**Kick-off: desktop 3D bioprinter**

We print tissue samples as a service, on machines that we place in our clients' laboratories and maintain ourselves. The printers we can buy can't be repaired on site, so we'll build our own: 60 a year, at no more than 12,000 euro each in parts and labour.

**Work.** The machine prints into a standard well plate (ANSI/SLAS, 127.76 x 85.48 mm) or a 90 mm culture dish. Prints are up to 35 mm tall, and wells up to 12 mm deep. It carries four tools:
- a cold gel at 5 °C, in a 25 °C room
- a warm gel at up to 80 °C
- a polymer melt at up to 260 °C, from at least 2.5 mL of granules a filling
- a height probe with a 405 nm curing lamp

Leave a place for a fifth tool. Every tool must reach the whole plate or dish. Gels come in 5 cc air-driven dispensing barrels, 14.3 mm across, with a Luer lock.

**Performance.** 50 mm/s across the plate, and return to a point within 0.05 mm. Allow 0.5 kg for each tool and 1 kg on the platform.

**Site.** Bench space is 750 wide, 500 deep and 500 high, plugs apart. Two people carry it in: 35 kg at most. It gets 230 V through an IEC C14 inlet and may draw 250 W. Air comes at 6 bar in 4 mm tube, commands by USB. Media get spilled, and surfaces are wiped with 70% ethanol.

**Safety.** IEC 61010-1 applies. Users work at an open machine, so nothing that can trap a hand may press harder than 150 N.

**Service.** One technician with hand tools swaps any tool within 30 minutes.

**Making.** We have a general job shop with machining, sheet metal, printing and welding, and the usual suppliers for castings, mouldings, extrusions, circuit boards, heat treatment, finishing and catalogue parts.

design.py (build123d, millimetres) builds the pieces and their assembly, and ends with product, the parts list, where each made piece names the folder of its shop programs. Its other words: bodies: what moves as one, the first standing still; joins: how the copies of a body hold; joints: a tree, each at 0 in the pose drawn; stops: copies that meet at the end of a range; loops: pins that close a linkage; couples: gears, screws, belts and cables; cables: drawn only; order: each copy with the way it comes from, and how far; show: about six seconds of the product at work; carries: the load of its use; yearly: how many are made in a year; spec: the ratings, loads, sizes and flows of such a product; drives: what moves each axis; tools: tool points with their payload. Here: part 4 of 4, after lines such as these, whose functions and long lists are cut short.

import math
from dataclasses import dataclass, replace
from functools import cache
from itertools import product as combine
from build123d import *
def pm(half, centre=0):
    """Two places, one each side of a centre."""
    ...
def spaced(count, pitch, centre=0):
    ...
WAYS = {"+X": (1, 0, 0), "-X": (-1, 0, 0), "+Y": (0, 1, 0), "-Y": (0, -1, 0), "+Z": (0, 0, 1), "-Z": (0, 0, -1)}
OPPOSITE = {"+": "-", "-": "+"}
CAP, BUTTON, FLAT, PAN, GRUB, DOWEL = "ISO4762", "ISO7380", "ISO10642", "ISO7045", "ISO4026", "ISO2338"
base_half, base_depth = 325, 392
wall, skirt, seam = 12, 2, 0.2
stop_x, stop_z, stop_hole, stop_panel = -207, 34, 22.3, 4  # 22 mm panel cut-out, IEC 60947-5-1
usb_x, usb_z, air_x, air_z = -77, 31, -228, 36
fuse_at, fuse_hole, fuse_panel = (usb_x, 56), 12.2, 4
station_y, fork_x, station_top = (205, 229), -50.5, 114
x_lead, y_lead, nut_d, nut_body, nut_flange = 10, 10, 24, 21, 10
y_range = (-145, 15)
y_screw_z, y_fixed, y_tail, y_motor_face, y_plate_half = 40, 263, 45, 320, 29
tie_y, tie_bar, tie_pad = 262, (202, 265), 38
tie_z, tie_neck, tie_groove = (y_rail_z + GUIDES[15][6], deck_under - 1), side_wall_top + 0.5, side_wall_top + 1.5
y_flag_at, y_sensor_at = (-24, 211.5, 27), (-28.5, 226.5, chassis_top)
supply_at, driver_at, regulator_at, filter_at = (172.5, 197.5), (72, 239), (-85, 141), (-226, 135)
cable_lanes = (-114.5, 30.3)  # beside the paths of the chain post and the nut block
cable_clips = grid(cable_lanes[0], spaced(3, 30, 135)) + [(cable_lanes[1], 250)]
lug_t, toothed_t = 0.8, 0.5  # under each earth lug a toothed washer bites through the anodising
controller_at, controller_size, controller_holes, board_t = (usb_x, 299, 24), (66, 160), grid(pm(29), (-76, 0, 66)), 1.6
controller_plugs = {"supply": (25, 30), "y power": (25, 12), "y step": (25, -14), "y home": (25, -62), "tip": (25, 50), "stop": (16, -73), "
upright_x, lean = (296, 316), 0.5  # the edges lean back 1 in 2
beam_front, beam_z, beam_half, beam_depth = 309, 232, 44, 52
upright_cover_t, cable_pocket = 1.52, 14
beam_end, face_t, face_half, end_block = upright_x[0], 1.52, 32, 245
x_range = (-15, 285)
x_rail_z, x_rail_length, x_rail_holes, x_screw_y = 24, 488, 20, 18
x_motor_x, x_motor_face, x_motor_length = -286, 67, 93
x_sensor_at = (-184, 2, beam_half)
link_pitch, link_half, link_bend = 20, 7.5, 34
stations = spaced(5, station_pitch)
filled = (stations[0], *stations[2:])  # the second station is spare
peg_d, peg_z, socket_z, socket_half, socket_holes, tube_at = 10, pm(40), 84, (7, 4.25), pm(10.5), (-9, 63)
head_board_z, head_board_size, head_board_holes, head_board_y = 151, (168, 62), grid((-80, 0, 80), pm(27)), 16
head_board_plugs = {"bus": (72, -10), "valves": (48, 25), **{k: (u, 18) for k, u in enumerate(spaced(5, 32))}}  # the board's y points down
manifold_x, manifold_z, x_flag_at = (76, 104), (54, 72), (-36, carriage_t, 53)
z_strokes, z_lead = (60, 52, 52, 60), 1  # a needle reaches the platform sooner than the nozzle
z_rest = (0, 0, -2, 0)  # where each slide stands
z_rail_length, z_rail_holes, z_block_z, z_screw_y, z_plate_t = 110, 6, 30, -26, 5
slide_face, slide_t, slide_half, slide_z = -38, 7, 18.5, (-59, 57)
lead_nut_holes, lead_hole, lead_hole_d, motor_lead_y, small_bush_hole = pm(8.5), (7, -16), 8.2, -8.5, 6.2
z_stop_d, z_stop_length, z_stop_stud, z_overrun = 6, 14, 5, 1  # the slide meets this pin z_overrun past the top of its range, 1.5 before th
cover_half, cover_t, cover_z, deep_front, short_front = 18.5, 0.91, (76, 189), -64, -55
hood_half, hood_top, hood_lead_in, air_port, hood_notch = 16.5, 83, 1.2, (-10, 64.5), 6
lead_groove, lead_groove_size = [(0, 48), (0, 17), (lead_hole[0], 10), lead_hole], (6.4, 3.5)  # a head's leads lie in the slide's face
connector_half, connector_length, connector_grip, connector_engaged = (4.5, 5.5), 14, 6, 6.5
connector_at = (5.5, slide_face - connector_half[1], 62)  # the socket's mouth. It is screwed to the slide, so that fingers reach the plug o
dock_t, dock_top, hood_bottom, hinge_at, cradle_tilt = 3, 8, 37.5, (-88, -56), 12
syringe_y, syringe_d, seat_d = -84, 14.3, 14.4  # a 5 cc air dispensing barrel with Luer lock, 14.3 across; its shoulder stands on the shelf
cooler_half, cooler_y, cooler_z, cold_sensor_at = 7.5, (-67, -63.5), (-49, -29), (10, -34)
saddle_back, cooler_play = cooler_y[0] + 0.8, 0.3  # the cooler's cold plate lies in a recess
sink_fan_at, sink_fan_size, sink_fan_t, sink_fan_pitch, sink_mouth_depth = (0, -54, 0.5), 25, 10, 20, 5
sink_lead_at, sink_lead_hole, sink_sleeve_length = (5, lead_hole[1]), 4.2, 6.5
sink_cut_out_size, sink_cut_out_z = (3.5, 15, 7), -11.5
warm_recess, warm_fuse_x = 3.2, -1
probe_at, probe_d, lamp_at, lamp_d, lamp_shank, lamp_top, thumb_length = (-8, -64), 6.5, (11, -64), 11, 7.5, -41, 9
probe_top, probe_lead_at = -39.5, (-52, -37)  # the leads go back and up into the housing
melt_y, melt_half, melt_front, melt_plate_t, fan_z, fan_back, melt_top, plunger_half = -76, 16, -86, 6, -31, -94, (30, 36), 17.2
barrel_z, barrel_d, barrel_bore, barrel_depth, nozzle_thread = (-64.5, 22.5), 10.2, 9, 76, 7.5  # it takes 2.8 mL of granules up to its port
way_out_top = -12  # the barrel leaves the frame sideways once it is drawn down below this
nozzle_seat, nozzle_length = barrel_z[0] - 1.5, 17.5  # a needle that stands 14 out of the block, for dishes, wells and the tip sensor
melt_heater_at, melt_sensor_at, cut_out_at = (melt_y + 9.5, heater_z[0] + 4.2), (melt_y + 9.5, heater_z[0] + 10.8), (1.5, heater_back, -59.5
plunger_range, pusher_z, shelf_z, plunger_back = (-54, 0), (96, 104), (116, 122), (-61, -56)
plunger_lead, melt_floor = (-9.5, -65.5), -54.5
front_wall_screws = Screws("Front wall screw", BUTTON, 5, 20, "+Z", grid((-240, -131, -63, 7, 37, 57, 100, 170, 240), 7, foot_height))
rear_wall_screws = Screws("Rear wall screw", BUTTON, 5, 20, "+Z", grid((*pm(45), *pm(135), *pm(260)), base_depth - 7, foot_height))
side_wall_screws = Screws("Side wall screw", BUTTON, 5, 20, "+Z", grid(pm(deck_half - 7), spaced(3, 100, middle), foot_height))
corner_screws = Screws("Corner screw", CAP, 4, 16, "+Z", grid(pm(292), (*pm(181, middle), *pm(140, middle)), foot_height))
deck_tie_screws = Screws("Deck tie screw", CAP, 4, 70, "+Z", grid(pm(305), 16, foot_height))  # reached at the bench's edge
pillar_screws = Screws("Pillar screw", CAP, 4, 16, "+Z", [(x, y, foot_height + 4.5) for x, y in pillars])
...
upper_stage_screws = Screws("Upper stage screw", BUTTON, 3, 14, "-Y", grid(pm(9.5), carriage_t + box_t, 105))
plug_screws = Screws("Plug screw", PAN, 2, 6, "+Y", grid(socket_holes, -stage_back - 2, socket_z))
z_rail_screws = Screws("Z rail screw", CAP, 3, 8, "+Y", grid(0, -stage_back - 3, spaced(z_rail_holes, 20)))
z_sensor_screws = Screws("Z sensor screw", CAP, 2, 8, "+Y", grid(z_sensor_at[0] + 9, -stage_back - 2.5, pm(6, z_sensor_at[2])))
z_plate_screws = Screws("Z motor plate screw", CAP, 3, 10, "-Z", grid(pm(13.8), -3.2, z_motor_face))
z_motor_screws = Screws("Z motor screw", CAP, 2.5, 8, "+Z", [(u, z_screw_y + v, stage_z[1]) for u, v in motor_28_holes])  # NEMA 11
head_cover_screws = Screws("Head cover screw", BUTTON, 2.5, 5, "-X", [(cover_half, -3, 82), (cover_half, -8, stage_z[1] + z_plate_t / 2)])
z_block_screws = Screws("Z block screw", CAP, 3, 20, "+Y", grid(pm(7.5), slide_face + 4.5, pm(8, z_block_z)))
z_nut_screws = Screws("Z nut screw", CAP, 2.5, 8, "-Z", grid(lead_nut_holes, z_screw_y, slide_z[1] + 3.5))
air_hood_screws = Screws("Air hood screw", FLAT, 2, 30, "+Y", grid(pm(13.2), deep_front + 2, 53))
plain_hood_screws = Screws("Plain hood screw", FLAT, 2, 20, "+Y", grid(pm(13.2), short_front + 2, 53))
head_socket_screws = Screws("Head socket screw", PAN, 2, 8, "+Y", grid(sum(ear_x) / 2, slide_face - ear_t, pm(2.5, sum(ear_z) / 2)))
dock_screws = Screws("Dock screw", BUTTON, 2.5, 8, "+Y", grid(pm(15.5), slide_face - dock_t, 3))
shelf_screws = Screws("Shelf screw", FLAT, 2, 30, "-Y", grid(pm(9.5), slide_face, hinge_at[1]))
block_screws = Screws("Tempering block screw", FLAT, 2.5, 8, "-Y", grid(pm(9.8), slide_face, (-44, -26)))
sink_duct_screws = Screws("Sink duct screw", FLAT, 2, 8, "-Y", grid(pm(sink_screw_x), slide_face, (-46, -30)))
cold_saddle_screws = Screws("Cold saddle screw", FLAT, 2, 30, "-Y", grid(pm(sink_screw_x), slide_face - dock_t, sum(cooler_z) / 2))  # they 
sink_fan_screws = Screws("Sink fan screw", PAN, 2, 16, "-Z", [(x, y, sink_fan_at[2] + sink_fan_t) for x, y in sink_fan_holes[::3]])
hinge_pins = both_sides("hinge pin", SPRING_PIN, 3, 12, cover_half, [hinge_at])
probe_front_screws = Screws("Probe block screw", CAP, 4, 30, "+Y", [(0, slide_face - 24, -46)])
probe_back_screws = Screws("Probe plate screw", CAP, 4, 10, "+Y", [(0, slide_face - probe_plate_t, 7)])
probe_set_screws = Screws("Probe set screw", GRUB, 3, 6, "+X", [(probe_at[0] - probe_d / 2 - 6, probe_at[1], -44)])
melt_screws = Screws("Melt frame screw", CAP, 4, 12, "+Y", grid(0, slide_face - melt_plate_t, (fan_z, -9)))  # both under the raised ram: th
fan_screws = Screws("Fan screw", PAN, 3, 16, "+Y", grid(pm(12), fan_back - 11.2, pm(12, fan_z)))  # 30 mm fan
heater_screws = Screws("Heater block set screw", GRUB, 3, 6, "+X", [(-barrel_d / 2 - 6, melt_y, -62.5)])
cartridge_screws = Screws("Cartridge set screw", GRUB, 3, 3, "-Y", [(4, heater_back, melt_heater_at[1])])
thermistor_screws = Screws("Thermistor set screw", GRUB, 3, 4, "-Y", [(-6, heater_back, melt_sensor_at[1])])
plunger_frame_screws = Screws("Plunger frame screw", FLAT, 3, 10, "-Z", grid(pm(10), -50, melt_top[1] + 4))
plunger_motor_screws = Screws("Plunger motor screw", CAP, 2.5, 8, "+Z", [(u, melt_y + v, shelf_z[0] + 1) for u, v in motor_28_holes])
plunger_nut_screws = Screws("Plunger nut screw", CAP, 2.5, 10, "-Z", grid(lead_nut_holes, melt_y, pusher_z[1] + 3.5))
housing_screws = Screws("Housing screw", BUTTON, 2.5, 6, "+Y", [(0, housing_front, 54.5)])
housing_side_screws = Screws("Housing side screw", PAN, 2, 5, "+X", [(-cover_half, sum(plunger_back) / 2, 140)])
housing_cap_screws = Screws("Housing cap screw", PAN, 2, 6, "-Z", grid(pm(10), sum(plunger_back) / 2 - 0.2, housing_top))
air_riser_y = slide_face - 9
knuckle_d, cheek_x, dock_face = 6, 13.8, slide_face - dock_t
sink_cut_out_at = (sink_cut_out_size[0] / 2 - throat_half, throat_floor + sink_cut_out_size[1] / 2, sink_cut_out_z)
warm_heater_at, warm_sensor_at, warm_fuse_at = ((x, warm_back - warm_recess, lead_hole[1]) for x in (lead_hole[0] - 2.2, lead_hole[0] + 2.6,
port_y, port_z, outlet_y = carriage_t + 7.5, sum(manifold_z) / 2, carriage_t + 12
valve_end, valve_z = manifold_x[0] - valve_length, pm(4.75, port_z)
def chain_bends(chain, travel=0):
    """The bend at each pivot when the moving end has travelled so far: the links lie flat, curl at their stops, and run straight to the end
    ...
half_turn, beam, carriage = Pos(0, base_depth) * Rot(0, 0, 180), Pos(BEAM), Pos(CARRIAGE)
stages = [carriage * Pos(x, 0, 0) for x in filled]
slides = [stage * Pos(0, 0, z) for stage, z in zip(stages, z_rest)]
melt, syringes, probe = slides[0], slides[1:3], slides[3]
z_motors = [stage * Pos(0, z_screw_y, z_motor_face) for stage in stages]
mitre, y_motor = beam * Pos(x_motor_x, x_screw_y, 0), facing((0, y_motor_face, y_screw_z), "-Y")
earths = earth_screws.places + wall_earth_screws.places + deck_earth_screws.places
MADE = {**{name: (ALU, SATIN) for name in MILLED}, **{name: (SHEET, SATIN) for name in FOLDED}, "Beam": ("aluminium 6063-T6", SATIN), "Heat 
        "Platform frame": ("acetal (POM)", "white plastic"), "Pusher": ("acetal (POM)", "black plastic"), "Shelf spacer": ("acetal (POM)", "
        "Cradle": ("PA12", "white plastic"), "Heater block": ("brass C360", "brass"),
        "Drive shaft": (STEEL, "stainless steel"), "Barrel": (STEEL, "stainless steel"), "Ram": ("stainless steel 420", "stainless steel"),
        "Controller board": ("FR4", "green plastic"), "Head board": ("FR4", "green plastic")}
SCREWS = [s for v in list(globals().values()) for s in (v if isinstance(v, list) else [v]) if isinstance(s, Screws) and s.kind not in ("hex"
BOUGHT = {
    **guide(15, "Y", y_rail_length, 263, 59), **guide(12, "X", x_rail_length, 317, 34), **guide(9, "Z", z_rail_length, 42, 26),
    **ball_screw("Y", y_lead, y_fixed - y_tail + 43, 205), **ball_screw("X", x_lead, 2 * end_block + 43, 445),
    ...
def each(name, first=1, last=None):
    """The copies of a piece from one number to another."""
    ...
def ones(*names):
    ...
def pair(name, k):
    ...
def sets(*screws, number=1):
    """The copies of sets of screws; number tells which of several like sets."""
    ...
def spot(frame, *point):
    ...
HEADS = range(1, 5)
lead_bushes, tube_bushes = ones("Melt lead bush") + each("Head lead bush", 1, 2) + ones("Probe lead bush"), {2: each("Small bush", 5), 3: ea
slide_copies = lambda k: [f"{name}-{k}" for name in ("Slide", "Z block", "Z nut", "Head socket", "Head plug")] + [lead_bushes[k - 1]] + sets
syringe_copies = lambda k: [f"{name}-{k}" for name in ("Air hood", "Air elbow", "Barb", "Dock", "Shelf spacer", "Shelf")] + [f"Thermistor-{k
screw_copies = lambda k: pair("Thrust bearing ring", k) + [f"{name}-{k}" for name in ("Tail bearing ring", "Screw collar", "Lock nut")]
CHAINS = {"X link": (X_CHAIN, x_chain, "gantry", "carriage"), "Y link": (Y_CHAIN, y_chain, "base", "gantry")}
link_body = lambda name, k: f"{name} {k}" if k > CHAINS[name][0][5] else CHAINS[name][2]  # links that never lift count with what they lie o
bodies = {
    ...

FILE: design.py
    "head 1": slide_copies(1) + ones("Plain hood", "Melt frame", "Barrel", "Nozzle", "Heater block", "Sleeve jacket", "Heater", "Thermistor", "Thermostat", "Tommy screw", "Barrel detent", "Fan", "Fan guard", "Plunger frame", "Plunger motor", "Plunger housing", "Housing cap")
    + each("Small bush", 7) + sets(plain_hood_screws, melt_screws, fan_screws, heater_screws, cartridge_screws, thermistor_screws, plunger_frame_screws, plunger_motor_screws, housing_screws, housing_side_screws, housing_cap_screws),
    "head 2": slide_copies(2) + syringe_copies(1) + ones("Heat sink", "Sink duct", "Sink thermostat", "Cold saddle", "Cooler", "Cold pad", "Sink fan", "Sink lead sleeve") + sets(sink_duct_screws, cold_saddle_screws, sink_fan_screws),
    "head 3": slide_copies(3) + syringe_copies(2) + ones("Warming block", "Warming heater", "Thermal fuse") + each("Warming washer", 1, 4) + sets(block_screws),
    "head 4": slide_copies(4) + ["Plain hood-2"] + sets(plain_hood_screws, number=2) + ones("Probe body", "Probe housing", "Probe", "Lamp") + each("Thumb screw", 1, 2) + sets(probe_front_screws, probe_back_screws, probe_set_screws),
    "plunger": ones("Pusher", "Ram", "Plunger nut") + sets(plunger_nut_screws),
    "y screw": ones("Y ball screw", "Coupling", "Y rotor") + screw_copies(1),
    "x screw": ["X ball screw-1", "Mitre gear-2", "Gear shim-3"] + screw_copies(2) + sets(lower_gear_screws),
    "x rotor": ones("X rotor", "Drive shaft", "Shaft bearing ring", "Mitre gear") + pair("Gear shim", 1) + sets(shaft_screws, upper_gear_screws),
    **{f"z{k} screw": each("Z lead screw", k) for k in HEADS}, "plunger screw": ones("Plunger screw"),
    **{f"cradle {k}": [f"Cradle-{k}", *pair("Cradle magnet", k)] for k in (1, 2)}, "stop button": ones("Stop button"), "stylus": ones("Stylus"),
    **{f"{name} {k}": each(name, k) for name, (chain, *_) in CHAINS.items() for k in range(chain[5] + 1, chain[4] + 1)},
}


def joint(name, kind, on, moves, point, way, reach=None, **more):
    return {"name": name, "type": kind, "on": on, "moves": moves, "at": list(point), "axis": list(WAYS.get(way, way)), **({"range": list(reach)} if reach else {}), **more}


def chain_joints(name):
    chain, places = CHAINS[name][:2]
    axis, bends = tuple(Vector(WAYS[chain[2]]).cross(Vector(WAYS[chain[3]]))), chain_bends(chain)
    return [joint(f"{name} {k}", "hinge", link_body(name, k - 1), f"{name} {k}", spot(places[k], 0, 0, 0), axis, (-(k > chain[5] + 1) - bends[k - 1], link_bend + 2 - bends[k - 1]), limp=True) for k in range(chain[5] + 1, chain[4] + 1)]


joints = [
    joint("y", "slide", "base", "gantry", (0, tie_y, y_screw_z), "+Y", y_range),
    joint("x", "slide", "gantry", "carriage", spot(carriage, 0, carriage_screw_y, 0), "+X", x_range),
    *[joint(f"z{k}", "slide", "carriage", f"head {k}", spot(slides[k - 1], 0, z_screw_y, z_block_z), "+Z", (-z_strokes[k - 1] - z_rest[k - 1], -z_rest[k - 1])) for k in HEADS],
    joint("plunger", "slide", "head 1", "plunger", spot(melt, 0, melt_y, pusher_z[0]), "+Z", plunger_range),
    joint("y screw", "hinge", "base", "y screw", (0, y_fixed, y_screw_z), "+Y"),
    joint("x screw", "hinge", "gantry", "x screw", spot(beam, -end_block, x_screw_y, 0), "+X"),
    joint("x rotor", "hinge", "gantry", "x rotor", spot(mitre, 0, 0, x_motor_face), "+Z"),
    *[joint(f"z{k} screw", "hinge", "carriage", f"z{k} screw", spot(z_motors[k - 1], 0, 0, 0), "+Z") for k in HEADS],
    joint("plunger screw", "hinge", "head 1", "plunger screw", spot(melt, 0, melt_y, shelf_z[1]), "+Z"),
    *[joint(f"cradle {k}", "hinge", f"head {k + 1}", f"cradle {k}", spot(syringes[k - 1], 0, *hinge_at), "+X", (-cradle_tilt, 0), holds_by=[f"Hinge ring-{2 * k}", f"Cradle-{k}"]) for k in (1, 2)],
    joint("stop", "slide", "base", "stop button", (stop_x, 0, stop_z), "+Y", (0, 4), holds_by=["Stop switch-1", "Stop button-1"]),
    joint("stylus", "slide", "head 4", "stylus", spot(probe, *probe_at, -65), "+Z", (0, 2), holds_by=["Probe-1", "Stylus-1"]),
    *chain_joints("X link"), *chain_joints("Y link"),
]
screw_couple = lambda name, screw, nut, lead: {"follows": f"{name} screw", "drive": name, "ratio": -360 / lead, "between": [screw, nut], "unit": True}

# ---------------------------------------------------------------- Order of assembly
def put(copies, side="+Z", travel=80):
    """One step: the copies come in from that side."""
    return {"put": [copies] if isinstance(copies, str) else list(copies), "from": list(WAYS.get(side, side)), "travel": travel}


def drive(*screws, number=1):
    return [put(sets(s, number=number), OPPOSITE[s.way[0]] + s.way[1], s.length + 3) for s in screws]


def group(name, first, steps, side, travel=80):
    """Builds a group on the bench, starting from its first copies, and puts it in."""
    return [{"group": name, "steps": [{"put": [first] if isinstance(first, str) else first}, *steps]}, put("@" + name, side, travel)]


def thread_chain(name):  # a chain comes whole, and snaps onto its two ends
    return [{"put": [copy], "in_place": "threaded"} for copy in each(name, 1, CHAINS[name][0][4])]


def earthed(first, screws, side):
    last = first + len(screws.seats) - 1
    return [put(each("Earth washer", first, last), side, 10), put(each("Earth lug", first, last), side, 10), *drive(screws)]


def thrust_pair(k, side):
    return [put([f"Thrust bearing-{n}", f"Thrust bearing ring-{n}"], side, 20) for n in (2 * k, 2 * k - 1)] + [put(f"Bearing cap-{k}", side, 10)]


def doweled(piece, dowels, k, side="+Z", travel=80):
    """The k-th pair of a set of dowels is pressed into its piece on the bench, and the piece is put in."""
    return group(f"{piece} with dowels", piece, [put(pair(dowels.name, k), OPPOSITE[dowels.way[0]] + dowels.way[1], dowels.length)], side, travel)


def plug_in(k):
    """A head's plug goes up into its socket, before the hood covers both."""
    return {"put": [f"Head plug-{k}"], "path": [[0, 0, -connector_engaged - 1], [25, 0, 0] if k == 1 else [0, -25, 0]]}


def syringe_head(k, first, tempering, screws):
    back = tuple(Vector(WAYS["+Y"]).rotate(Axis.X, cradle_tilt))
    dock = [put(lead_bushes[k], "-Y", 10), put(f"Shelf spacer-{k}", "-Y", 10), put(f"Shelf-{k}", "-Y", 10), *drive(shelf_screws, number=k)]
    steps = [*tempering, put(pair("Catch magnet", k), "-Y", 10), *group(f"dock {k}", f"Dock-{k}", dock, "+Y", 60), *drive(screws),
             *group(f"cradle {k}", f"Cradle-{k}", [put(pair("Cradle magnet", k), back, 10)], "-Y", 40), put(pair("Hinge ring", k), "-Y", 15), *drive(*hinge_pins, number=k)]
    return [*group(f"syringe head {k}", first, steps, "-Y"), *drive(dock_screws, number=k),
            plug_in(k + 1), *group(f"hood {k}", f"Air hood-{k}", [put(f"Air elbow-{k}", "-Y", 12), put(f"Barb-{k}", "+Z", 10)], "-Y", 40), *drive(air_hood_screws, number=k)]


def stage(k, head, cover):
    """A Z stage is built on the bench with its head and its cover, and plugs onto its station."""
    motor = [put(f"Z motor plate-{k}", "-Z", 150), *drive(z_motor_screws, number=k), put(f"Small bush-{k}", "-Z", 10)]
    slide = group(f"slide {k}", f"Slide-{k}", [put(f"Z nut-{k}", "+Z", 20), *drive(z_nut_screws, number=k)], "-Y")[0]
    steps = [put(f"Z rail-{k}", "-Y", 40), *drive(z_rail_screws, number=k), put(f"Z block-{k}", "+Z", 120), put(f"Z stop-{k}", "-Y", 30),
             put([f"Home switch-{k + 2}", f"Plug-{k}", *tube_bushes.get(k, [])], "-Y", 40), *drive(z_sensor_screws, plug_screws, number=k),
             slide, {"put": [f"@slide {k}"], "path": [[0, 0, -12], [0, -40, 0]]}, *drive(z_block_screws, number=k),
             put(f"Head socket-{k}", "-Y", 20), *drive(head_socket_screws, number=k), *head,
             *group(f"z motor {k}", [f"Z motor-{k}", f"Z lead screw-{k}"], motor, "+Z", 150), *drive(z_plate_screws, number=k), put(cover, "+Z", 120), *drive(head_cover_screws, number=k)]
    return [*group(f"stage {k}", f"Stage base-{k}", steps, "-Y", 110), *drive(lower_stage_screws, upper_stage_screws, number=k)]


plunger_steps = [put("Pusher-1", "-Y", 40), put("Ram-1", "+Z", 170), {"put": ["Plunger nut-1"], "path": [[0, 0, -4], [0, -40, 0]], "aside": {copy: [0, 0, -5] for copy in ones("Pusher", "Ram")}},
                 *drive(plunger_nut_screws), put(["Plunger motor-1", "Plunger screw-1"], "+Z", 90),
                 *drive(plunger_motor_screws), put("Housing cap-1"), *drive(housing_cap_screws)]
hot_end_steps = [put("Heater-1", "-X", 25), put("Thermistor-1", "-X", 12), *drive(cartridge_screws, thermistor_screws), put("Thermostat-1", "+Y", 10), put("Sleeve jacket-1", "+Z", 40),
                 put("Barrel-1", "+Z", 50), put("Nozzle-1", "-Z", 15), *drive(heater_screws)]
melt_steps = [put("Small bush-7", "+Z", 10), put(lead_bushes[0], "+Y", 10), *group("plunger", "Plunger frame-1", plunger_steps, "+Z", 50), *drive(plunger_frame_screws)]
melt_head = [*group("melt frame", "Melt frame-1", melt_steps, "-Y", 30), *drive(melt_screws), put("Fan-1", "-Y", 20), put("Fan guard-1", "-Y", 20), *drive(fan_screws),
             plug_in(1), put("Plain hood-1", "+Z", 120), *drive(plain_hood_screws), put("Plunger housing-1", "-Y", 50), *drive(housing_screws, housing_side_screws),
             group("hot end", "Heater block-1", hot_end_steps, "-Z")[0], {"put": ["@hot end"], "path": [[0, 0, way_out_top - barrel_z[1] - 2], [-40, 0, 0]]},
             put("Barrel detent-1", "-X", 12), put("Tommy screw-1", "-Y", 15)]
cooled_steps = [put("Sink lead sleeve-1", "-Y", 10), put("Sink thermostat-1", "+Y", 25), put("Sink fan-1", "+Z", 20), *drive(sink_fan_screws), put("Heat sink-1", "-Y", 30), put("Cooler-1", "-Y", 20),
                *group("cold saddle", "Cold saddle-1", [put(["Thermistor-2", "Cold pad-1"], "+Y", 12)], "-Y", 20), *drive(cold_saddle_screws)]
probe_steps = [put(lead_bushes[3], "-Y", 10), put(["Probe-1", "Stylus-1"], "-Z", 30), *drive(probe_set_screws), put("Lamp-1", "-Z", 30), put("Thumb screw-2", "+X", 12)]
probe_head = [*group("probe", "Probe body-1", probe_steps, "-Y", 40), *drive(probe_front_screws, probe_back_screws),
              plug_in(4), put("Plain hood-2", "-Y", 40), *drive(plain_hood_screws, number=2), put("Probe housing-1", "-Y", 40), put("Thumb screw-1", "-Y", 12)]
y_drive = [put(pair(y_support_dowels.name, 2), "-Z", 12), *thrust_pair(1, "-Y"), *drive(y_cap_screws), put(["Y ball screw-1", "Y ball nut-1"], "-Y", 50), put("Screw collar-1", "+Y", 25), put("Lock nut-1", "+Y", 25),
           put("Y nut block-1", "-Y", 220), *drive(y_nut_screws), put("Home flag-1", "-X", 20), *drive(y_flag_screws), put(["Tail bearing-1", "Tail bearing ring-1"], "-Y", 20),
           *doweled("Y tail block-1", y_support_dowels, 1, "-Y", 20),
           put("Coupling-1", "+Y", 20), *group("y motor", "Y motor plate-1", [put(["Y motor-1", "Y rotor-1"], "+Y", 30), *drive(y_motor_screws)], "+Y", 30)]
beam_steps = [put("Duct bush-1", "-X", 15), put(each("X rail", 1, 2), "-Y", 50), *drive(x_rail_screws), put(each("X block", 3, 4), "-X", 240), put(each("X block", 1, 2), "-X", 140),
              *doweled("Saddle-1", carriage_dowels, 1, "-Y", 60), *drive(x_block_screws),
              put(["X ball screw-1", "X ball nut-1"], "+X", 600), *drive(x_nut_screws),
              *group("drive block", "Drive block-1", [*drive(upright_dowels[1]), *thrust_pair(2, "+X"), *drive(x_cap_screws), put(each("X bumper", 1, 2), "+X", 10)], "-X", 70),
              put(["Tail bearing-2", "Tail bearing ring-2"], "+X", 60), *group("tail block", "Tail block-1", [*drive(upright_dowels[0]), put(each("X bumper", 3, 4), "-X", 10)], "+X", 70), *drive(end_block_screws),
              put("Screw collar-2", "-X", 50), put("Lock nut-2", "-X", 50), put("Gear shim-3", "-X", 40), put("Mitre gear-2", "-X", 40), *drive(lower_gear_screws), put("Mitre gear-1", "-X", 30),
              *[put(shim, "+Z", 40) for shim in pair("Gear shim", 1)], *group("drive shaft", "Drive shaft-1", [put(["Shaft bearing-1", "Shaft bearing ring-1"], "-Z", 20)], "+Z", 50), *drive(upper_gear_screws),
              *group("x motor", ["X motor-1", "X rotor-1"], [put("X motor bracket-1", "-Z", 40), *drive(x_motor_screws)], "+Z", 40), *drive(bracket_screws, shaft_screws),
              put("Face cover-1", "-Y", 20), *drive(face_screws), put("Home switch-2"), *drive(x_sensor_screws), put("Chain anchor-2"), *drive(x_anchor_screws)]
portal_steps = [*beam_steps, *group("left upright", "Left upright-1", [put("Grommet-1", "+Y", 10), put("Upright cover-2", "+X", 10), *drive(upright_cover_screws[1])], "-X", 40), *drive(upright_screws[1]),
                *group("right upright", "Right upright-1", [put("Upright cover-1", "-X", 10), *drive(upright_cover_screws[0])], "+X", 40), *drive(upright_screws[0])]
carriage_steps = [put("Home flag-2", "+Y", 20), *drive(x_flag_screws), put(each("Socket", 1, 5), "+Y", 20), *drive(socket_screws),
                  *group("box", "Carriage box-1", [put(each("Board standoff", 1, 6), "-Y", 15)], "+Y", 30),
                  *group("manifold", "Manifold-1", [put("Inlet elbow-1", "+X", 10)], "+Y", 30), *drive(manifold_screws),
                  *group("chain bracket", "Chain bracket-1", [put("Chain tail-2", "-Z", 20), *drive(x_tail_screws)], "+Y", 60), *drive(chain_bracket_screws),
                  put(each("Box spacer", 1, 4), "+Y", 70), *drive(lower_box_screws, upper_box_screws)]
order = [
    {"put": ["Chassis-1"]}, put(each("Foot", 1, 4), "-Z", 15), *doweled("Rail bearer-1", bearer_dowels, 2), *doweled("Rail bearer-2", bearer_dowels, 1), *drive(bearer_screws),
    put(each("Y rail", 1, 2)), *drive(y_rail_screws),
    put(["Y block-1", "Y block-3"], "+Y", 120), put(["Y block-2", "Y block-4"], "+Y", 80), put(each("Y bumper", 1, 4)),
    *group("y drive", "Y bearing block-1", y_drive, "+Z"), *drive(y_support_screws, y_plate_screws), put("Home switch-1"), *drive(y_sensor_screws),
    put(ones("Supply", "Y driver", "Regulator", "Air filter")), *drive(supply_screws, driver_screws, regulator_screws, filter_screws), *earthed(1, earth_screws, "+Z"),
    put(sets(controller_posts)), put("Controller board-1"), *drive(controller_screws), put(each("Cable clip", 1, len(cable_clips))),
    *group("chain foot", "Chain post-1", [put("Chain anchor-1", "+X", 20), *drive(y_anchor_screws)], "+Z"), *drive(fixed_post_screws),
    put("Side wall-1", "+X", 30), put("Side wall-2", "-X", 30), *drive(side_wall_screws),
    *group("tie", "Cross tie-1", [*drive(foot_dowels), put("Chain post-2", "-Z", 20), *drive(moving_post_screws), put("Chain tail-1", "-X", 20), *drive(y_tail_screws)], "+Z"),
    *drive(y_block_screws, nut_block_screws), *thread_chain("Y link"), put(each("Pillar", 1, 4)), *drive(pillar_screws),
    *group("front", "Front wall-1", [put("Stop guard-1", "-Y", 20), put(["Stop switch-1", "Stop button-1"], "-Y", 80), put("Stop nut-1", "+Y", 50)], "+Z"), *drive(front_wall_screws),
    *group("rear", "Rear wall-1", [put("Mains inlet-1", "+Y", 40), *drive(inlet_screws), put("Air fitting-1", "+Y", 10), put("Air fitting-2", "-Y", 10),
                                   put("Fuse holder-1", "+Y", 40), put("Fuse nut-1", "-Y", 35), *earthed(5, wall_earth_screws, "-Y")], "+Z"), *drive(rear_wall_screws),
    put(each("Right corner", 1, 2) + each("Left corner", 1, 2)), *drive(corner_screws),
    *group("centre deck", "Centre deck-1", [put("Tip station-1"), *drive(station_screws), put("Tip sensor-1"), *drive(fork_screws)], "+Z"), *drive(deck_screws),
    put("Left deck-1"), *group("right deck", "Right deck-1", earthed(6, deck_earth_screws, "-Z"), "+Z"),
    *drive(lap_pillar_screws, lap_screws, deck_corner_screws, deck_tie_screws, grease_plugs), put(ones("Front lid", "Left lid", "Right lid", "Rear lid")),
    put(each("Levelling spring", 1, 4)), *group("platform", "Platform frame-1", [put("Platform plate-1", "-Z", 30), *drive(plate_screws)], "+Z"), *drive(level_screws),
    *group("portal", "Beam-1", portal_steps, "+Z", 40), *drive(foot_screws),
    *group("carriage", "Carriage plate-1", [*carriage_steps, put("Head board-1", "+Y", 70), *drive(head_board_screws)], "-Y", 90), *drive(carriage_screws),
    *thread_chain("X link"),
    *stage(1, melt_head, "Short cover-1"),
    *stage(2, syringe_head(1, "Sink duct-1", cooled_steps, sink_duct_screws), "Deep cover-1"),
    *stage(3, syringe_head(2, "Warming block-1", [put(["Warming heater-1", "Thermal fuse-1", "Thermistor-3"], "+Y", 25), put(each("Warming washer", 1, 4), "+Y", 5)], block_screws), "Deep cover-2"),
    *stage(4, probe_head, "Short cover-2"),
    put("Box lid-1", "+Y", 70), *drive(box_lid_screws),
]

# ---------------------------------------------------------------- Show
def travel(name, start, end, speed=110, **also):
    """Moves an axis in short steps. The links of its chain that lie flat or at their stops are set, and the two between them follow."""
    link = name.upper() + " link"
    chain, count = CHAINS[link][0], math.ceil(abs(end - start) / 16)
    rest, steps = chain_bends(chain), []
    for k in range(1, count + 1):
        place = start + (end - start) * k / count
        bends = chain_bends(chain, place)
        held = {f"{link} {n + 1}": round(bend - rest[n], 3) for n, bend in enumerate(bends) if n >= chain[5] and bend in (0, link_bend)}
        others = {other: a + (b - a) * k / count for other, (a, b) in also.items()}
        steps.append({"move": {name: place, **held, **others}, "seconds": abs(end - start) / count / speed, "steady": True})
    return steps


def lift(name, to):
    return {"move": {name: to}, "seconds": 0.5}


show = [{"move": {"cradle 1": -cradle_tilt, "cradle 2": -cradle_tilt}, "seconds": 0.3}, *travel("x", 0, 185, 200), *travel("y", 0, -70, 150, plunger=(0, -28)), lift("z1", -42.5), *travel("x", 185, 235, plunger=(-28, -34)), *travel("y", -70, -110, plunger=(-34, -39)),
        *travel("x", 235, 185, plunger=(-39, -45)), *travel("y", -110, -70, plunger=(-45, -50)), lift("z1", 0), *travel("x", 185, 120, 200), lift("z2", -45), *travel("y", -70, -100),
        {"move": {"z2": 0, "z3": -43}, "seconds": 0.5}, *travel("x", 120, 80), {"move": {"z3": 0, "z4": -35}, "seconds": 0.5}, lift("z4", 0)]

# ---------------------------------------------------------------- Cables and air tubes
def laid(body, frame, d, *corners):
    """A stretch of cable on one body: straight runs, with a bend of three diameters at each corner."""
    corners = [Vector(spot(frame, *corner)) for corner in corners]
    points = []
    for k, (a, b) in enumerate(zip(corners, corners[1:])):
        way, back = (b - a).normalized(), min(3 * d, 0.48 * (b - a).length)
        points += [(a + way * back * (k > 0), way), (b - way * back * (k < len(corners) - 2), way)]
    return [[body, [round(v, 2) for v in point], [round(v, 3) for v in way]] for point, way in points]


def chained(name, y, z):
    """A stretch through the middle of every link of a drag chain."""
    return [[link_body(name, k), spot(place, link_pitch / 2, y, z), [round(v, 3) for v in place.x_axis.direction]] for k, place in enumerate(CHAINS[name][1][1:-1], 1)]


def cable(d, colour, *stretches):
    """Each stretch is (body, frame, corners...), or the list of points of a chain."""
    return {"d": d, "finish": colour if " " in colour else colour + " plastic", "through": [point for s in stretches for point in (s if isinstance(s, list) else laid(s[0], s[1], d, *s[2:]))]}


def in_base(d, colour, *corners):
    return cable(d, colour, ("base", Pos(), *corners))

def from_controller(plug, rise=47):
    x, y = (a + b for a, b in zip(controller_at, controller_plugs[plug]))
    return (x, y, controller_at[2] + board_t), (x, y, rise)


def to_head_board(plug, rise=34):
    u, v = head_board_plugs[plug]
    return (u, rise, head_board_z - v), (u, head_board_y + board_t, head_board_z - v)


def to_terminal(k):
    x = spaced(9, 9.5, supply_at[0])[k]
    return (x, 314, 36), (x, 298, 34.5)


def under_coupling(y):
    return (-36, y, 47), (-24, y, 21), (24, y, 21)


def up_the_gantry(lane, rise, y, d):
    """From the lower chain through the tie's window and groove, and up the left upright."""
    (x, level), z, outer = lane, tie_groove + 0.1 + d / 2, 3 - upright_x[0] - cable_pocket
    return [(x, 252, level), (x, 222 + y, level), (x - 12, 222 + y, z), (-176, 224 + y, z), (-223 - y / 3, tie_y + y, z), (outer, tie_y + y, z), (outer, 264 + y, 105), (rise[0], 304 + y, 174), (*rise, 186)]


def head_loop(k):
    """A flat cable of 12 cores, from a station's plug to the socket on its slide. It rolls inside the cover, in a loop 20 across."""
    y, (x, socket_y, z) = (-46, -55)[k in (2, 3)], connector_at
    return cable(0.8, "grey", ("carriage", stages[k - 1], (-4, -9, socket_z), (-4, -15, socket_z), (-13.5, -20, 96), (-13.5, y, 96), (-14.5, y, 108), (-14.5, y, 158), (-8.5, y, 168), (x - 6, y, 168), (x, y, 158), (x, y, 150)),
                 (f"head {k}", slides[k - 1], (x, y, 104), (x, y, 94), (x, socket_y, z + connector_length + 6), (x, socket_y, z + connector_length)))


def head_lead(k, d, colour, *corners, shift=0):
    """From a head's plug, down the open groove in the slide and into the head, with a bow of slack to draw the plug. It doesn't flex."""
    (x, y, z), bed = connector_at, slide_face + lead_groove_size[1] / 2
    way = [(x, y, z - connector_grip), (x, y, 50), (x - 1, y - 4, 44), (1, y, 43), (0, bed, 44), (0, bed, 36), *((u, bed, v) for u, v in lead_groove[1:]), (lead_hole[0], slide_face - 2, lead_hole[1])]
    return cable(d, colour, (f"head {k}", slides[k - 1] * Pos(0, shift, shift), *way, *corners))


def on_head(k, d, colour, *corners):
    return cable(d, colour, (f"head {k}", slides[k - 1], *corners))


def head_pair(k, d, *corners, sheath="plastic"):
    return [head_lead(k, d, f"{colour} {sheath}", *corners, shift=shift) for colour, shift in zip(("white", "black"), pm(0.36 * d))]


def hot_end_slack(x, y):
    """A loop in the melt frame's window, long enough to draw the barrel out."""
    return (lead_hole[0], -49, lead_hole[1]), (x, y, -6), (x, y, 24), (-9, y, 24), (-9, y, -40)


def to_sink_cut_out(dz):
    x, y, z = sink_cut_out_at
    return (x, dock_face - 1.5, z + dz), (x, y + sink_cut_out_size[1] / 2, z + dz)


def through_sink_sleeve(dx, dz):
    """From the duct into the gap behind the cold saddle. Neutral-cure silicone seals the leads in the sleeve and in the dock's bush."""
    return [(sink_lead_at[0] + dx, y, sink_lead_at[1] + dz) for y in (cooler_y[1] + 2 * sink_sleeve_length, cooler_lead_y)]


def down_to(at, top, side=0):
    """Through the passages of the probe body, to the top of the probe or the lamp."""
    (x, y), (well, level) = at, probe_lead_at
    return (x, well, -28), (x, well, level), (x + side / 4, y + 2, level), (x + side, y, level), (x + side, y, top)


def syringe_air(k):
    x, z = filled[k] + tube_at[0], valve_z[k - 1]
    return cable(4, "white", ("carriage", carriage, (manifold_x[0] - 4, outlet_y, z), (x + 26, outlet_y, z), (x, outlet_y, tube_at[1]), (x, -18, tube_at[1]), (x, -18, 102), (x, -45, 102),
                                         (x + 23.5, air_riser_y, 104), (x + 23.5, air_riser_y, 170), (x - 1.5, air_riser_y, 170), (x - 1, air_riser_y, 140)),
                 (f"head {k + 1}", syringes[k - 1], (air_port[0], air_riser_y, hood_top + 20), (air_port[0], air_riser_y, hood_top + 4)))


# Rails
#   230 V, 4 A fuse: inlet with switch and fuse -> supply. The inlet's earth goes to a chassis screw of its own; the supply, the rear wall and the right deck each have their own wire, lugs and screws.
#   24 V, 14.6 A: supply -> fuse of 10 A in the rear wall -> controller. Behind a resettable fuse it feeds the logic, the relays' coils and the air regulator.
#   24 V switched, 8.7 A at most: two 16 A relays in series, each with its coil on one contact of the stop button. The second closes when a resistor has charged the drives.
#     That resistor lies behind a resettable fuse and a small third relay, whose coil is on the second contact too: either contact alone isolates the drives.
#     The controller reads the voltage behind each relay, and won't start if one has stuck. It feeds all motors, the heaters, the fans, the lamp, and the air valves, which vent when it drops.
#   3.6 V, 2.1 A: a current-limited converter on the head board, from switched 24 V, for the cooler, which takes 1.8 A. It has a pole of its own on every station.
#   5 V and 3.3 V, 0.5 A: regulators on each board, for the logic and the optical switches in the base.
# Loads and inputs
#   Y motor with encoder, 0.84 A: Y driver, by a 5 mm and a 3 mm cable; the driver takes switched 24 V (1.5 A) and step and direction from the controller.
#     It is set to 42% of the motor's current, 130 N at the gantry, and when the gantry is held back its alarm drops the relays.
#   X motor with encoder, 1 A: its own driver, by a 5 mm cable (switched 24 V, CAN, alarm) through the lower chain. The X home switch is on that driver's input.
#     It is set to just under half the motor's current, 130 N at the carriage (IEC 61010-1 allows 150), and when the carriage is held back its alarm drops the relays.
#   Y home switch, tip sensor, stop button, air regulator: each by a lead to its plug on the controller. No two plugs there are alike, and the USB socket has a TVS array.
#   Head board, 5.2 A: 5 mm cable (24 V, switched 24 V, CAN) through both chains.
#   The five stations are wired alike, each behind a resettable fuse of 3 A and 30 V, and a resistor in each stage's plug tells the board which head it carries.
#   Z motors, limited to 0.45 A for the sake of hands, and plunger motor, 0.67 A: drivers on the head board, through the station's 16-pole socket, as are the Z home switch,
#     the heater or cooler (MOSFET), the fan or lamp (MOSFET), and the thermistor or the probe's contact. A flat cable takes these on to the head's connector.
#   The melt heater, 2.1 A, has a thermostat in series, the warming heater a thermal fuse, and the cooler a thermostat on its hot side. The cooler's fan runs whenever the cooler does.
#   Air valves, 0.5 W: MOSFETs on the head board, behind a resettable fuse. No axis has a brake: the Z screws lock themselves.
#   The plunger has no switch: the processor lowers its driver's current over the UART, and homes it by the driver's stall output.
# The ties that hold the cables at both ends of each chain, and the crimped plugs at the boards, are not drawn
inlet_back, fuse_back, (left_lane, right_lane), cooler_lead_y = base_depth - 30, base_depth - 33, cable_lanes, sum(cooler_y) / 2
for_supply, for_inlet, for_deck, for_wall, wall_lug, deck_lug = (spot(place, -15, 0, 2 - lug_t) for place in earths)
cables = [
    in_base(2.5, "brown", (190, inlet_back, 50), (190, 348, 50), *to_terminal(8)),
    in_base(2.5, "blue", (178, inlet_back, 50), (178, 348, 50), *to_terminal(7)),
    in_base(2.5, "green", (166, inlet_back, 40), (166, 346, 40), (176, *for_inlet[1:]), for_inlet),
    in_base(2.5, "green", for_supply, (174, *for_supply[1:]), (174, 330, 36), (to_terminal(6)[0][0], 330, 36), *to_terminal(6)),
    in_base(2.5, "green", for_wall, (140, *for_wall[1:]), (102, 358, 44), (102, *wall_lug[1:]), wall_lug),
    in_base(2.5, "green", for_deck, (183, *for_deck[1:]), (183, 354, 38), (206, 354, 40), (208, *deck_lug[1:]), deck_lug),
    in_base(3, "red", (fuse_at[0] + 2.5, fuse_back, fuse_at[1]), (fuse_at[0] + 2.5, 338, fuse_at[1]), *under_coupling(303), (100, 304, 21), (112, 318, 30), *to_terminal(0)),
    in_base(3, "red", (fuse_at[0] - 2.5, fuse_back, fuse_at[1]), (fuse_at[0] - 2.5, 333, fuse_at[1]), *from_controller("supply", 56)[::-1]),
    in_base(3, "black", *from_controller("supply", 51), *under_coupling(299), (104, 301, 24), (112, 326, 26), (163, 328, 36), *to_terminal(3)),
    in_base(4, "black", *from_controller("y power"), *under_coupling(293), (31, 290, 48), (33, 268, 52), (40, 258, 52), (40, 258, 42)),
    in_base(4, "grey", *from_controller("y step"), *under_coupling(285), (right_lane + 1, 284, 21.2), (right_lane, 270, 21.2), (right_lane, 225, 21.2), (right_lane, 215, 52), (40, 206, 52), (40, 206, 42)),
    in_base(5, "black", (40, 272, 42), (40, 272, 52), (40, 302, 52), (52, 330, 46), (52, 363, y_screw_z), (32, 363, y_screw_z)),
    in_base(3, "grey", (40, 281, 42), (40, 281, 47), (40, 300, 46), (58, 326, y_screw_z), (58, 370, y_screw_z), (32, 370, y_screw_z)),
    in_base(2.5, "grey", *from_controller("y home", 44), (-38, y_sensor_at[1], 44), (-38, y_sensor_at[1], 34)),
    in_base(2.5, "grey", *from_controller("tip", 76), (fork_x, 217, 76), (fork_x, 217, 100)),
    in_base(4, "yellow", *from_controller("stop"), (-54, 208, 47), (-52, 190, 20.2), (-52, 30, 20.2), (-165, 30, 20.2), (-180, 38, stop_z), (stop_x + 10.5, 38, stop_z)),
    in_base(4, "grey", *from_controller("air"), (-83, 210, 47), (regulator_at[0], 204, 25.5), (regulator_at[0], 190, 25.5)),
    in_base(4, "blue", (air_x, base_depth - wall - 6, air_z), (air_x, 190, air_z), (filter_at[0], 175, 32), (filter_at[0], filter_at[1] + 28, 32)),
    in_base(4, "blue", (filter_at[0], filter_at[1] - 28, 32), (filter_at[0], 57, 32), (-97, 57, 30), (-97, 80, 25.5), (-97, 95, 25.5)),
    cable(5, "black", ("base", Pos(), *from_controller("head", 50), (left_lane, 244, 46), (left_lane, 205, 21.6), (left_lane, 69, 21.6), (-206.5, 69, 21.2), (-206.5, 115, 27.3), (-206.5, 220, 27.3)), chained("Y link", -3.9, 0.5),
          ("gantry", Pos(), *up_the_gantry((-137.5, 27.3), (-306.5, 350.5), -5, 5), (-306.5, 352, 269.5), (-290, 354.2, 269.5), (-122, 354.2, 269.5), (-104, 350, 284), (-88, 333, 284), (-56, 333, 284)), chained("X link", -3.5, 0.4),
          ("carriage", carriage, (tail_x - 6, 35, tail_z), (12, 35, tail_z), (12, 48, 150), *to_head_board("bus", 48))),
    cable(5, "grey", ("base", Pos(), *from_controller("x motor", 52), (left_lane, 222, 48), (left_lane, 190, 26.8), (left_lane, 76, 26.8), (-160, 76, 20.7), (-199, 76, 20.7), (-204.4, 115, 35.6), (-204.4, 220, 35.6)), chained("Y link", 4.4, 2.6),
          ("gantry", Pos(), *up_the_gantry((-139.6, 35.6), (-303, 355.5), 5.7, 5), (-303.5, 350, 246), (-303.5, 353, 252), (-303.5, 366, 252), (-303.5, 386, 252), (-292, 380, 366), (-292, 354, 366))),
    cable(4, "black", ("base", Pos(), (-73, 95, 25.5), (-73, 62, 20.2), (-213, 62, 20.2), (-209.4, 115, 35.8), (-209.4, 220, 35.8)), chained("Y link", 4.6, -2.4),
          ("gantry", Pos(), *up_the_gantry((-134.6, 35.8), (-300, 349.6), 0.6, 4), (-300, 352, 264.2), (-285, 354.2, 264.2), (-110, 354.2, 264.2), (-99, 354, 284), (-84, 340, 284), (-56, 340, 284)), chained("X link", 3.5, 0.4),
          ("carriage", carriage, (tail_x - 6, 42, tail_z), (18, 42, tail_z), (18, 55, 63), (112, 55, 63), (134, 42, 70), (129, 26, 75.6), (120, 20, 68.5))),
    cable(2.5, "grey", ("gantry", beam, (x_sensor_at[0], 14, 52), (x_sensor_at[0], 24, 45.4), (-245, 47, 45.4), (-278, 47, 45.4), (-278, 62, 134), (-278, 45, 134))),
    *[cable(4, "grey", ("carriage", carriage, (x, 14, socket_z), (x, 20.5, socket_z), (x - 12 + 3 * (x > 50), 20.5, 94), (x - 12 + 3 * (x > 50), 26, 118), *to_head_board(k))) for k, x in enumerate(stations)],
    *[cable(2, "red", ("carriage", carriage, (valve_end, 14, z), (valve_end - back, 14, z), (valve_end - back, 14, 76), (x, 17, 88), (x, 22, 112), *to_head_board("valves", 30))) for z, back, x in zip(valve_z, (9, 6), (55, 58))],
    *[cable(3, "black", ("carriage", stage, (0, -9, socket_z), (0, -14, 92), (0, -9, 108), (0, -9, 124), (0, -4, 162), (0, -9, 162))) for stage in stages],
    *[cable(2, "grey", ("carriage", stage, (5, -9, socket_z - 2), (11, -14, 80), (11, -14, 69))) for stage in stages],
    *[head_loop(k) for k in HEADS],
    head_lead(1, 1.2, "white glass fibre", *hot_end_slack(-2, -50), (cut_out_at[0] + 4, -47.5, -46), (cut_out_at[0] + 4, -47.5, cut_out_at[2] + 2)),
    on_head(1, 1.2, "white glass fibre", (cut_out_at[0] - 4, -47.5, cut_out_at[2]), (-15, -49, melt_heater_at[1]), (-16, melt_heater_at[0] - 0.7, melt_heater_at[1]), (-10, melt_heater_at[0] - 0.7, melt_heater_at[1])),
    head_lead(1, 1.2, "black glass fibre", *hot_end_slack(-3.5, -52), (-9, -52, -60), (-14.5, -56, melt_heater_at[1]), (-14.5, melt_heater_at[0] + 0.7, melt_heater_at[1]), (-10, melt_heater_at[0] + 0.7, melt_heater_at[1])),
    *head_pair(1, 0.8, *hot_end_slack(-3.5, -55), (-9, -55, -57), (-14, -58, melt_sensor_at[1]), (-14, *melt_sensor_at), (-11, *melt_sensor_at), sheath="glass fibre"),
    *head_pair(1, 0.8, (lead_hole[0], -48, lead_hole[1]), (9, -56, -10), (9, -97, -10), (9, -97, fan_z + 15)),
    head_lead(1, 2, "black", (lead_hole[0], -51, lead_hole[1]), (6, -58, 10), (plunger_lead[0], -58, 25), (*plunger_lead, 25), (*plunger_lead, 46), (-16.15, -68, 80), (-16.15, -66, 146), (-15.5, melt_y + 5, 146)),
    head_lead(2, 1, "white", (lead_hole[0], -42.5, lead_hole[1]), *to_sink_cut_out(-2)),
    on_head(2, 1, "white", *to_sink_cut_out(2)[::-1], (4.3, -45, -12), *through_sink_sleeve(-0.7, 0.6), (-6, cooler_lead_y, -22), (-6, cooler_lead_y, cooler_z[1])),
    head_lead(2, 1, "black", (lead_hole[0], -44, lead_hole[1]), *through_sink_sleeve(-0.5, -0.5), (sink_lead_at[0] - 0.5, cooler_lead_y, cooler_z[1])),
    *head_pair(2, 0.8, (lead_hole[0], -45, lead_hole[1]), *through_sink_sleeve(0.8, 0), (cold_sensor_at[0], cooler_lead_y, -24), (cold_sensor_at[0], cooler_y[1] - 0.8, cold_sensor_at[1]), (cold_sensor_at[0], saddle_back, cold_sensor_at[1])),
    *head_pair(2, 0.8, (5, -43, -15), (5, -43, sink_fan_at[2])),
    head_lead(3, 1.2, "white", (6, -43.2, lead_hole[1] - 1), (warm_fuse_x, -43.2, lead_hole[1] - 1), (warm_fuse_x, warm_fuse_at[1], lead_hole[1] - 1)),
    on_head(3, 1.2, "white", *((x, y, lead_hole[1] + 1) for x, y in ((warm_fuse_x, warm_fuse_at[1]), (warm_fuse_x, -43.2), (warm_heater_at[0], -43.2), warm_heater_at[:2]))),
    head_lead(3, 1.2, "black", warm_heater_at),
    *head_pair(3, 0.8, warm_sensor_at),
    *head_pair(4, 1, (lead_hole[0], -45, lead_hole[1]), (probe_at[0], probe_lead_at[0], -12), *down_to(probe_at, probe_top)),
    *[head_lead(4, 1, colour, (lead_hole[0], -48, lead_hole[1]), (lamp_at[0], probe_lead_at[0], -22), *down_to(lamp_at, lamp_top + 2, side), shift=side / 5) for colour, side in zip(("red", "black"), pm(2))],
    syringe_air(1), syringe_air(2),
]

PRESSED_DOWELS = {"Rail bearer-1": pair(bearer_dowels.name, 2), "Rail bearer-2": pair(bearer_dowels.name, 1), "Y tail block-1": pair(y_support_dowels.name, 1), "Y bearing block-1": pair(y_support_dowels.name, 2),
                  "Cross tie-1": sets(foot_dowels), "Tail block-1": sets(upright_dowels[0]), "Drive block-1": sets(upright_dowels[1]), "Saddle-1": sets(carriage_dowels)}
product = {
    "name": "Desktop 3D bioprinter",
    "yearly": 60,
    "pieces": {**{name: {"folder": name.lower().replace(" ", "_"), "material": material, "finish": finish} for name, (material, finish) in MADE.items()}, **BOUGHT,
               **{s.name: {"bought": f"{s.kind} {'' if s.kind == DOWEL else 'M'}{s.d}x{s.length}", "finish": "stainless steel"} for s in SCREWS}},
    "bodies": bodies,
    "joins": [  # set screws and the screws on the gantry and carriage go in with thread locker, which has no join here
        *[[dowel, piece, "press"] for piece, dowels in PRESSED_DOWELS.items() for dowel in dowels],
        *[[pin, f"Shelf-{k}", "press"] for k in (1, 2) for pin in sets(*hinge_pins, number=k)],  # they spring open from 3.25
        ["Tail bearing ring-1", "Y ball screw-1", "press"], ["Tail bearing ring-2", "X ball screw-1", "press"],  # the journals are ground to k5, and drawn at 8
        ["Shaft bearing ring-1", "Drive shaft-1", "glue"], ["Shaft bearing-1", "Drive block-1", "glue"],  # retaining compound
        ["Coupling-1", "Y ball screw-1", "clamp"], ["Coupling-1", "Y rotor-1", "clamp"],
        *[[copy, "Carriage box-1", "press"] for copy in each("Board standoff", 1, 6)],  # self-clinching
        *[[bush, plate, "press"] for bush, plate in zip(lead_bushes, ("Melt frame-1", "Dock-1", "Dock-2", "Probe body-1"))], *[[f"Small bush-{k}", f"Z motor plate-{k}", "press"] for k in HEADS],
        *[[*bush, f"Stage base-{k}", "press"] for k, bush in tube_bushes.items()], ["Small bush-7", "Melt frame-1", "press"], ["Duct bush-1", "Beam-1", "press"], ["Sink lead sleeve-1", "Sink duct-1", "press"],
        *[[magnet, f"Cradle-{k}", "glue"] for k in (1, 2) for magnet in pair("Cradle magnet", k)],
        *[[magnet, name, "glue"] for k, name in enumerate(("Cold saddle-1", "Warming block-1"), 1) for magnet in pair("Catch magnet", k)],
        *[[clip, "Chassis-1", "glue"] for clip in each("Cable clip", 1, len(cable_clips))], ["Cold pad-1", "Cold saddle-1", "glue"],  # self-adhesive
        ["Cooler-1", "Heat sink-1", "glue"], ["Sink thermostat-1", "Sink duct-1", "glue"],  # thermal adhesive; thermal paste lies on the cooler's cold face and under the heat sink's ears
        ["Thermistor-2", "Cold saddle-1", "glue"], *[[copy, "Warming block-1", "glue"] for copy in ("Warming heater-1", "Thermal fuse-1", "Thermistor-3")],  # thermal adhesive
        *[[f"{lid} lid-1", f"{deck} deck-1", "rests"] for lid, deck in (("Front", "Centre"), ("Left", "Left"), ("Right", "Right"), ("Rear", "Right"))],
    ],
    "joints": joints,
    "loops": [{"between": [f"{name} {chain[4]}", moving], "at": list(chain[1]), "axis": list(Vector(WAYS[chain[2]]).cross(Vector(WAYS[chain[3]])))} for name, (chain, _, _, moving) in CHAINS.items()],
    "couples": [screw_couple("y", "Y ball screw-1", "Y ball nut-1", y_lead), screw_couple("x", "X ball screw-1", "X ball nut-1", x_lead),
                {"follows": "x rotor", "drive": "x screw", "ratio": -1, "between": ["Mitre gear-1", "Mitre gear-2"]},
                *[screw_couple(f"z{k}", f"Z lead screw-{k}", f"Z nut-{k}", z_lead) for k in HEADS], screw_couple("plunger", "Plunger screw-1", "Plunger nut-1", z_lead)],
    "stops": [stop for k, block_name in ((1, "Cold saddle-1"), (2, "Warming block-1")) for stop in (
        {"joint": f"cradle {k}", "at": 0, "between": [f"Cradle-{k}", f"Shelf-{k}"]}, {"joint": f"cradle {k}", "at": -cradle_tilt, "between": [f"Cradle-{k}", block_name]})]
    + [{"joint": f"z{k}", "at": z_overrun - z_rest[k - 1], "between": [f"Slide-{k}", f"Z stop-{k}"]} for k in HEADS],
    # Force = 2 pi x torque x efficiency / lead; rated at the torque that is left at full speed, peak at the drivers' current limits, or for the plunger at the holding torque.
    "drives": [{"joint": "y", "by": ones("Y motor", "Y rotor"), "rated": 120, "peak": 130, "speed": 50},
               {"joint": "x", "by": ones("X motor", "X rotor"), "rated": 120, "peak": 130, "speed": 50},
               *[{"joint": f"z{k}", "by": [f"Z motor-{k}", f"Z lead screw-{k}"], "rated": 40, "peak": 120, "speed": 15} for k in HEADS],
               {"joint": "plunger", "by": ones("Plunger motor", "Plunger screw"), "rated": 70, "peak": 90, "speed": 1}],
    # The syringes, their needles and their air hoses are the user's: the tool points of those heads lie where a needle leaves its shelf
    "tools": [{"on": "Nozzle-1", "at": spot(melt, 0, melt_y, nozzle_seat - nozzle_length), "payload_kg": 0.5}, *[{"on": f"Shelf-{k}", "at": spot(syringes[k - 1], 0, syringe_y, slide_z[0]), "payload_kg": 0.5} for k in (1, 2)],
              {"on": "Probe-1", "at": spot(probe, *probe_at, -85.5), "payload_kg": 0.5}],
    "carries": [{"on": ["Platform plate-1"], "newtons": 10}],
    "cables": cables,
    "order": order,
    "show": show,
    "spec": {"size": [2 * base_half, None, beam_z + cover_z[1]], "volts": 230, "watts": 250,
             "grams": 30000,
             "hot": {"Heater-1": 260, "Warming heater-1": 80},
             "flows": [{"of": "air", "bar": 6, "in": spot(head, air_port[0], air_riser_y, hood_top + 8), "out": spot(head, air_port[0], deep_front + hood_notch - 11, air_port[1] + 14), "bore": 1.2} for head in syringes]},
}
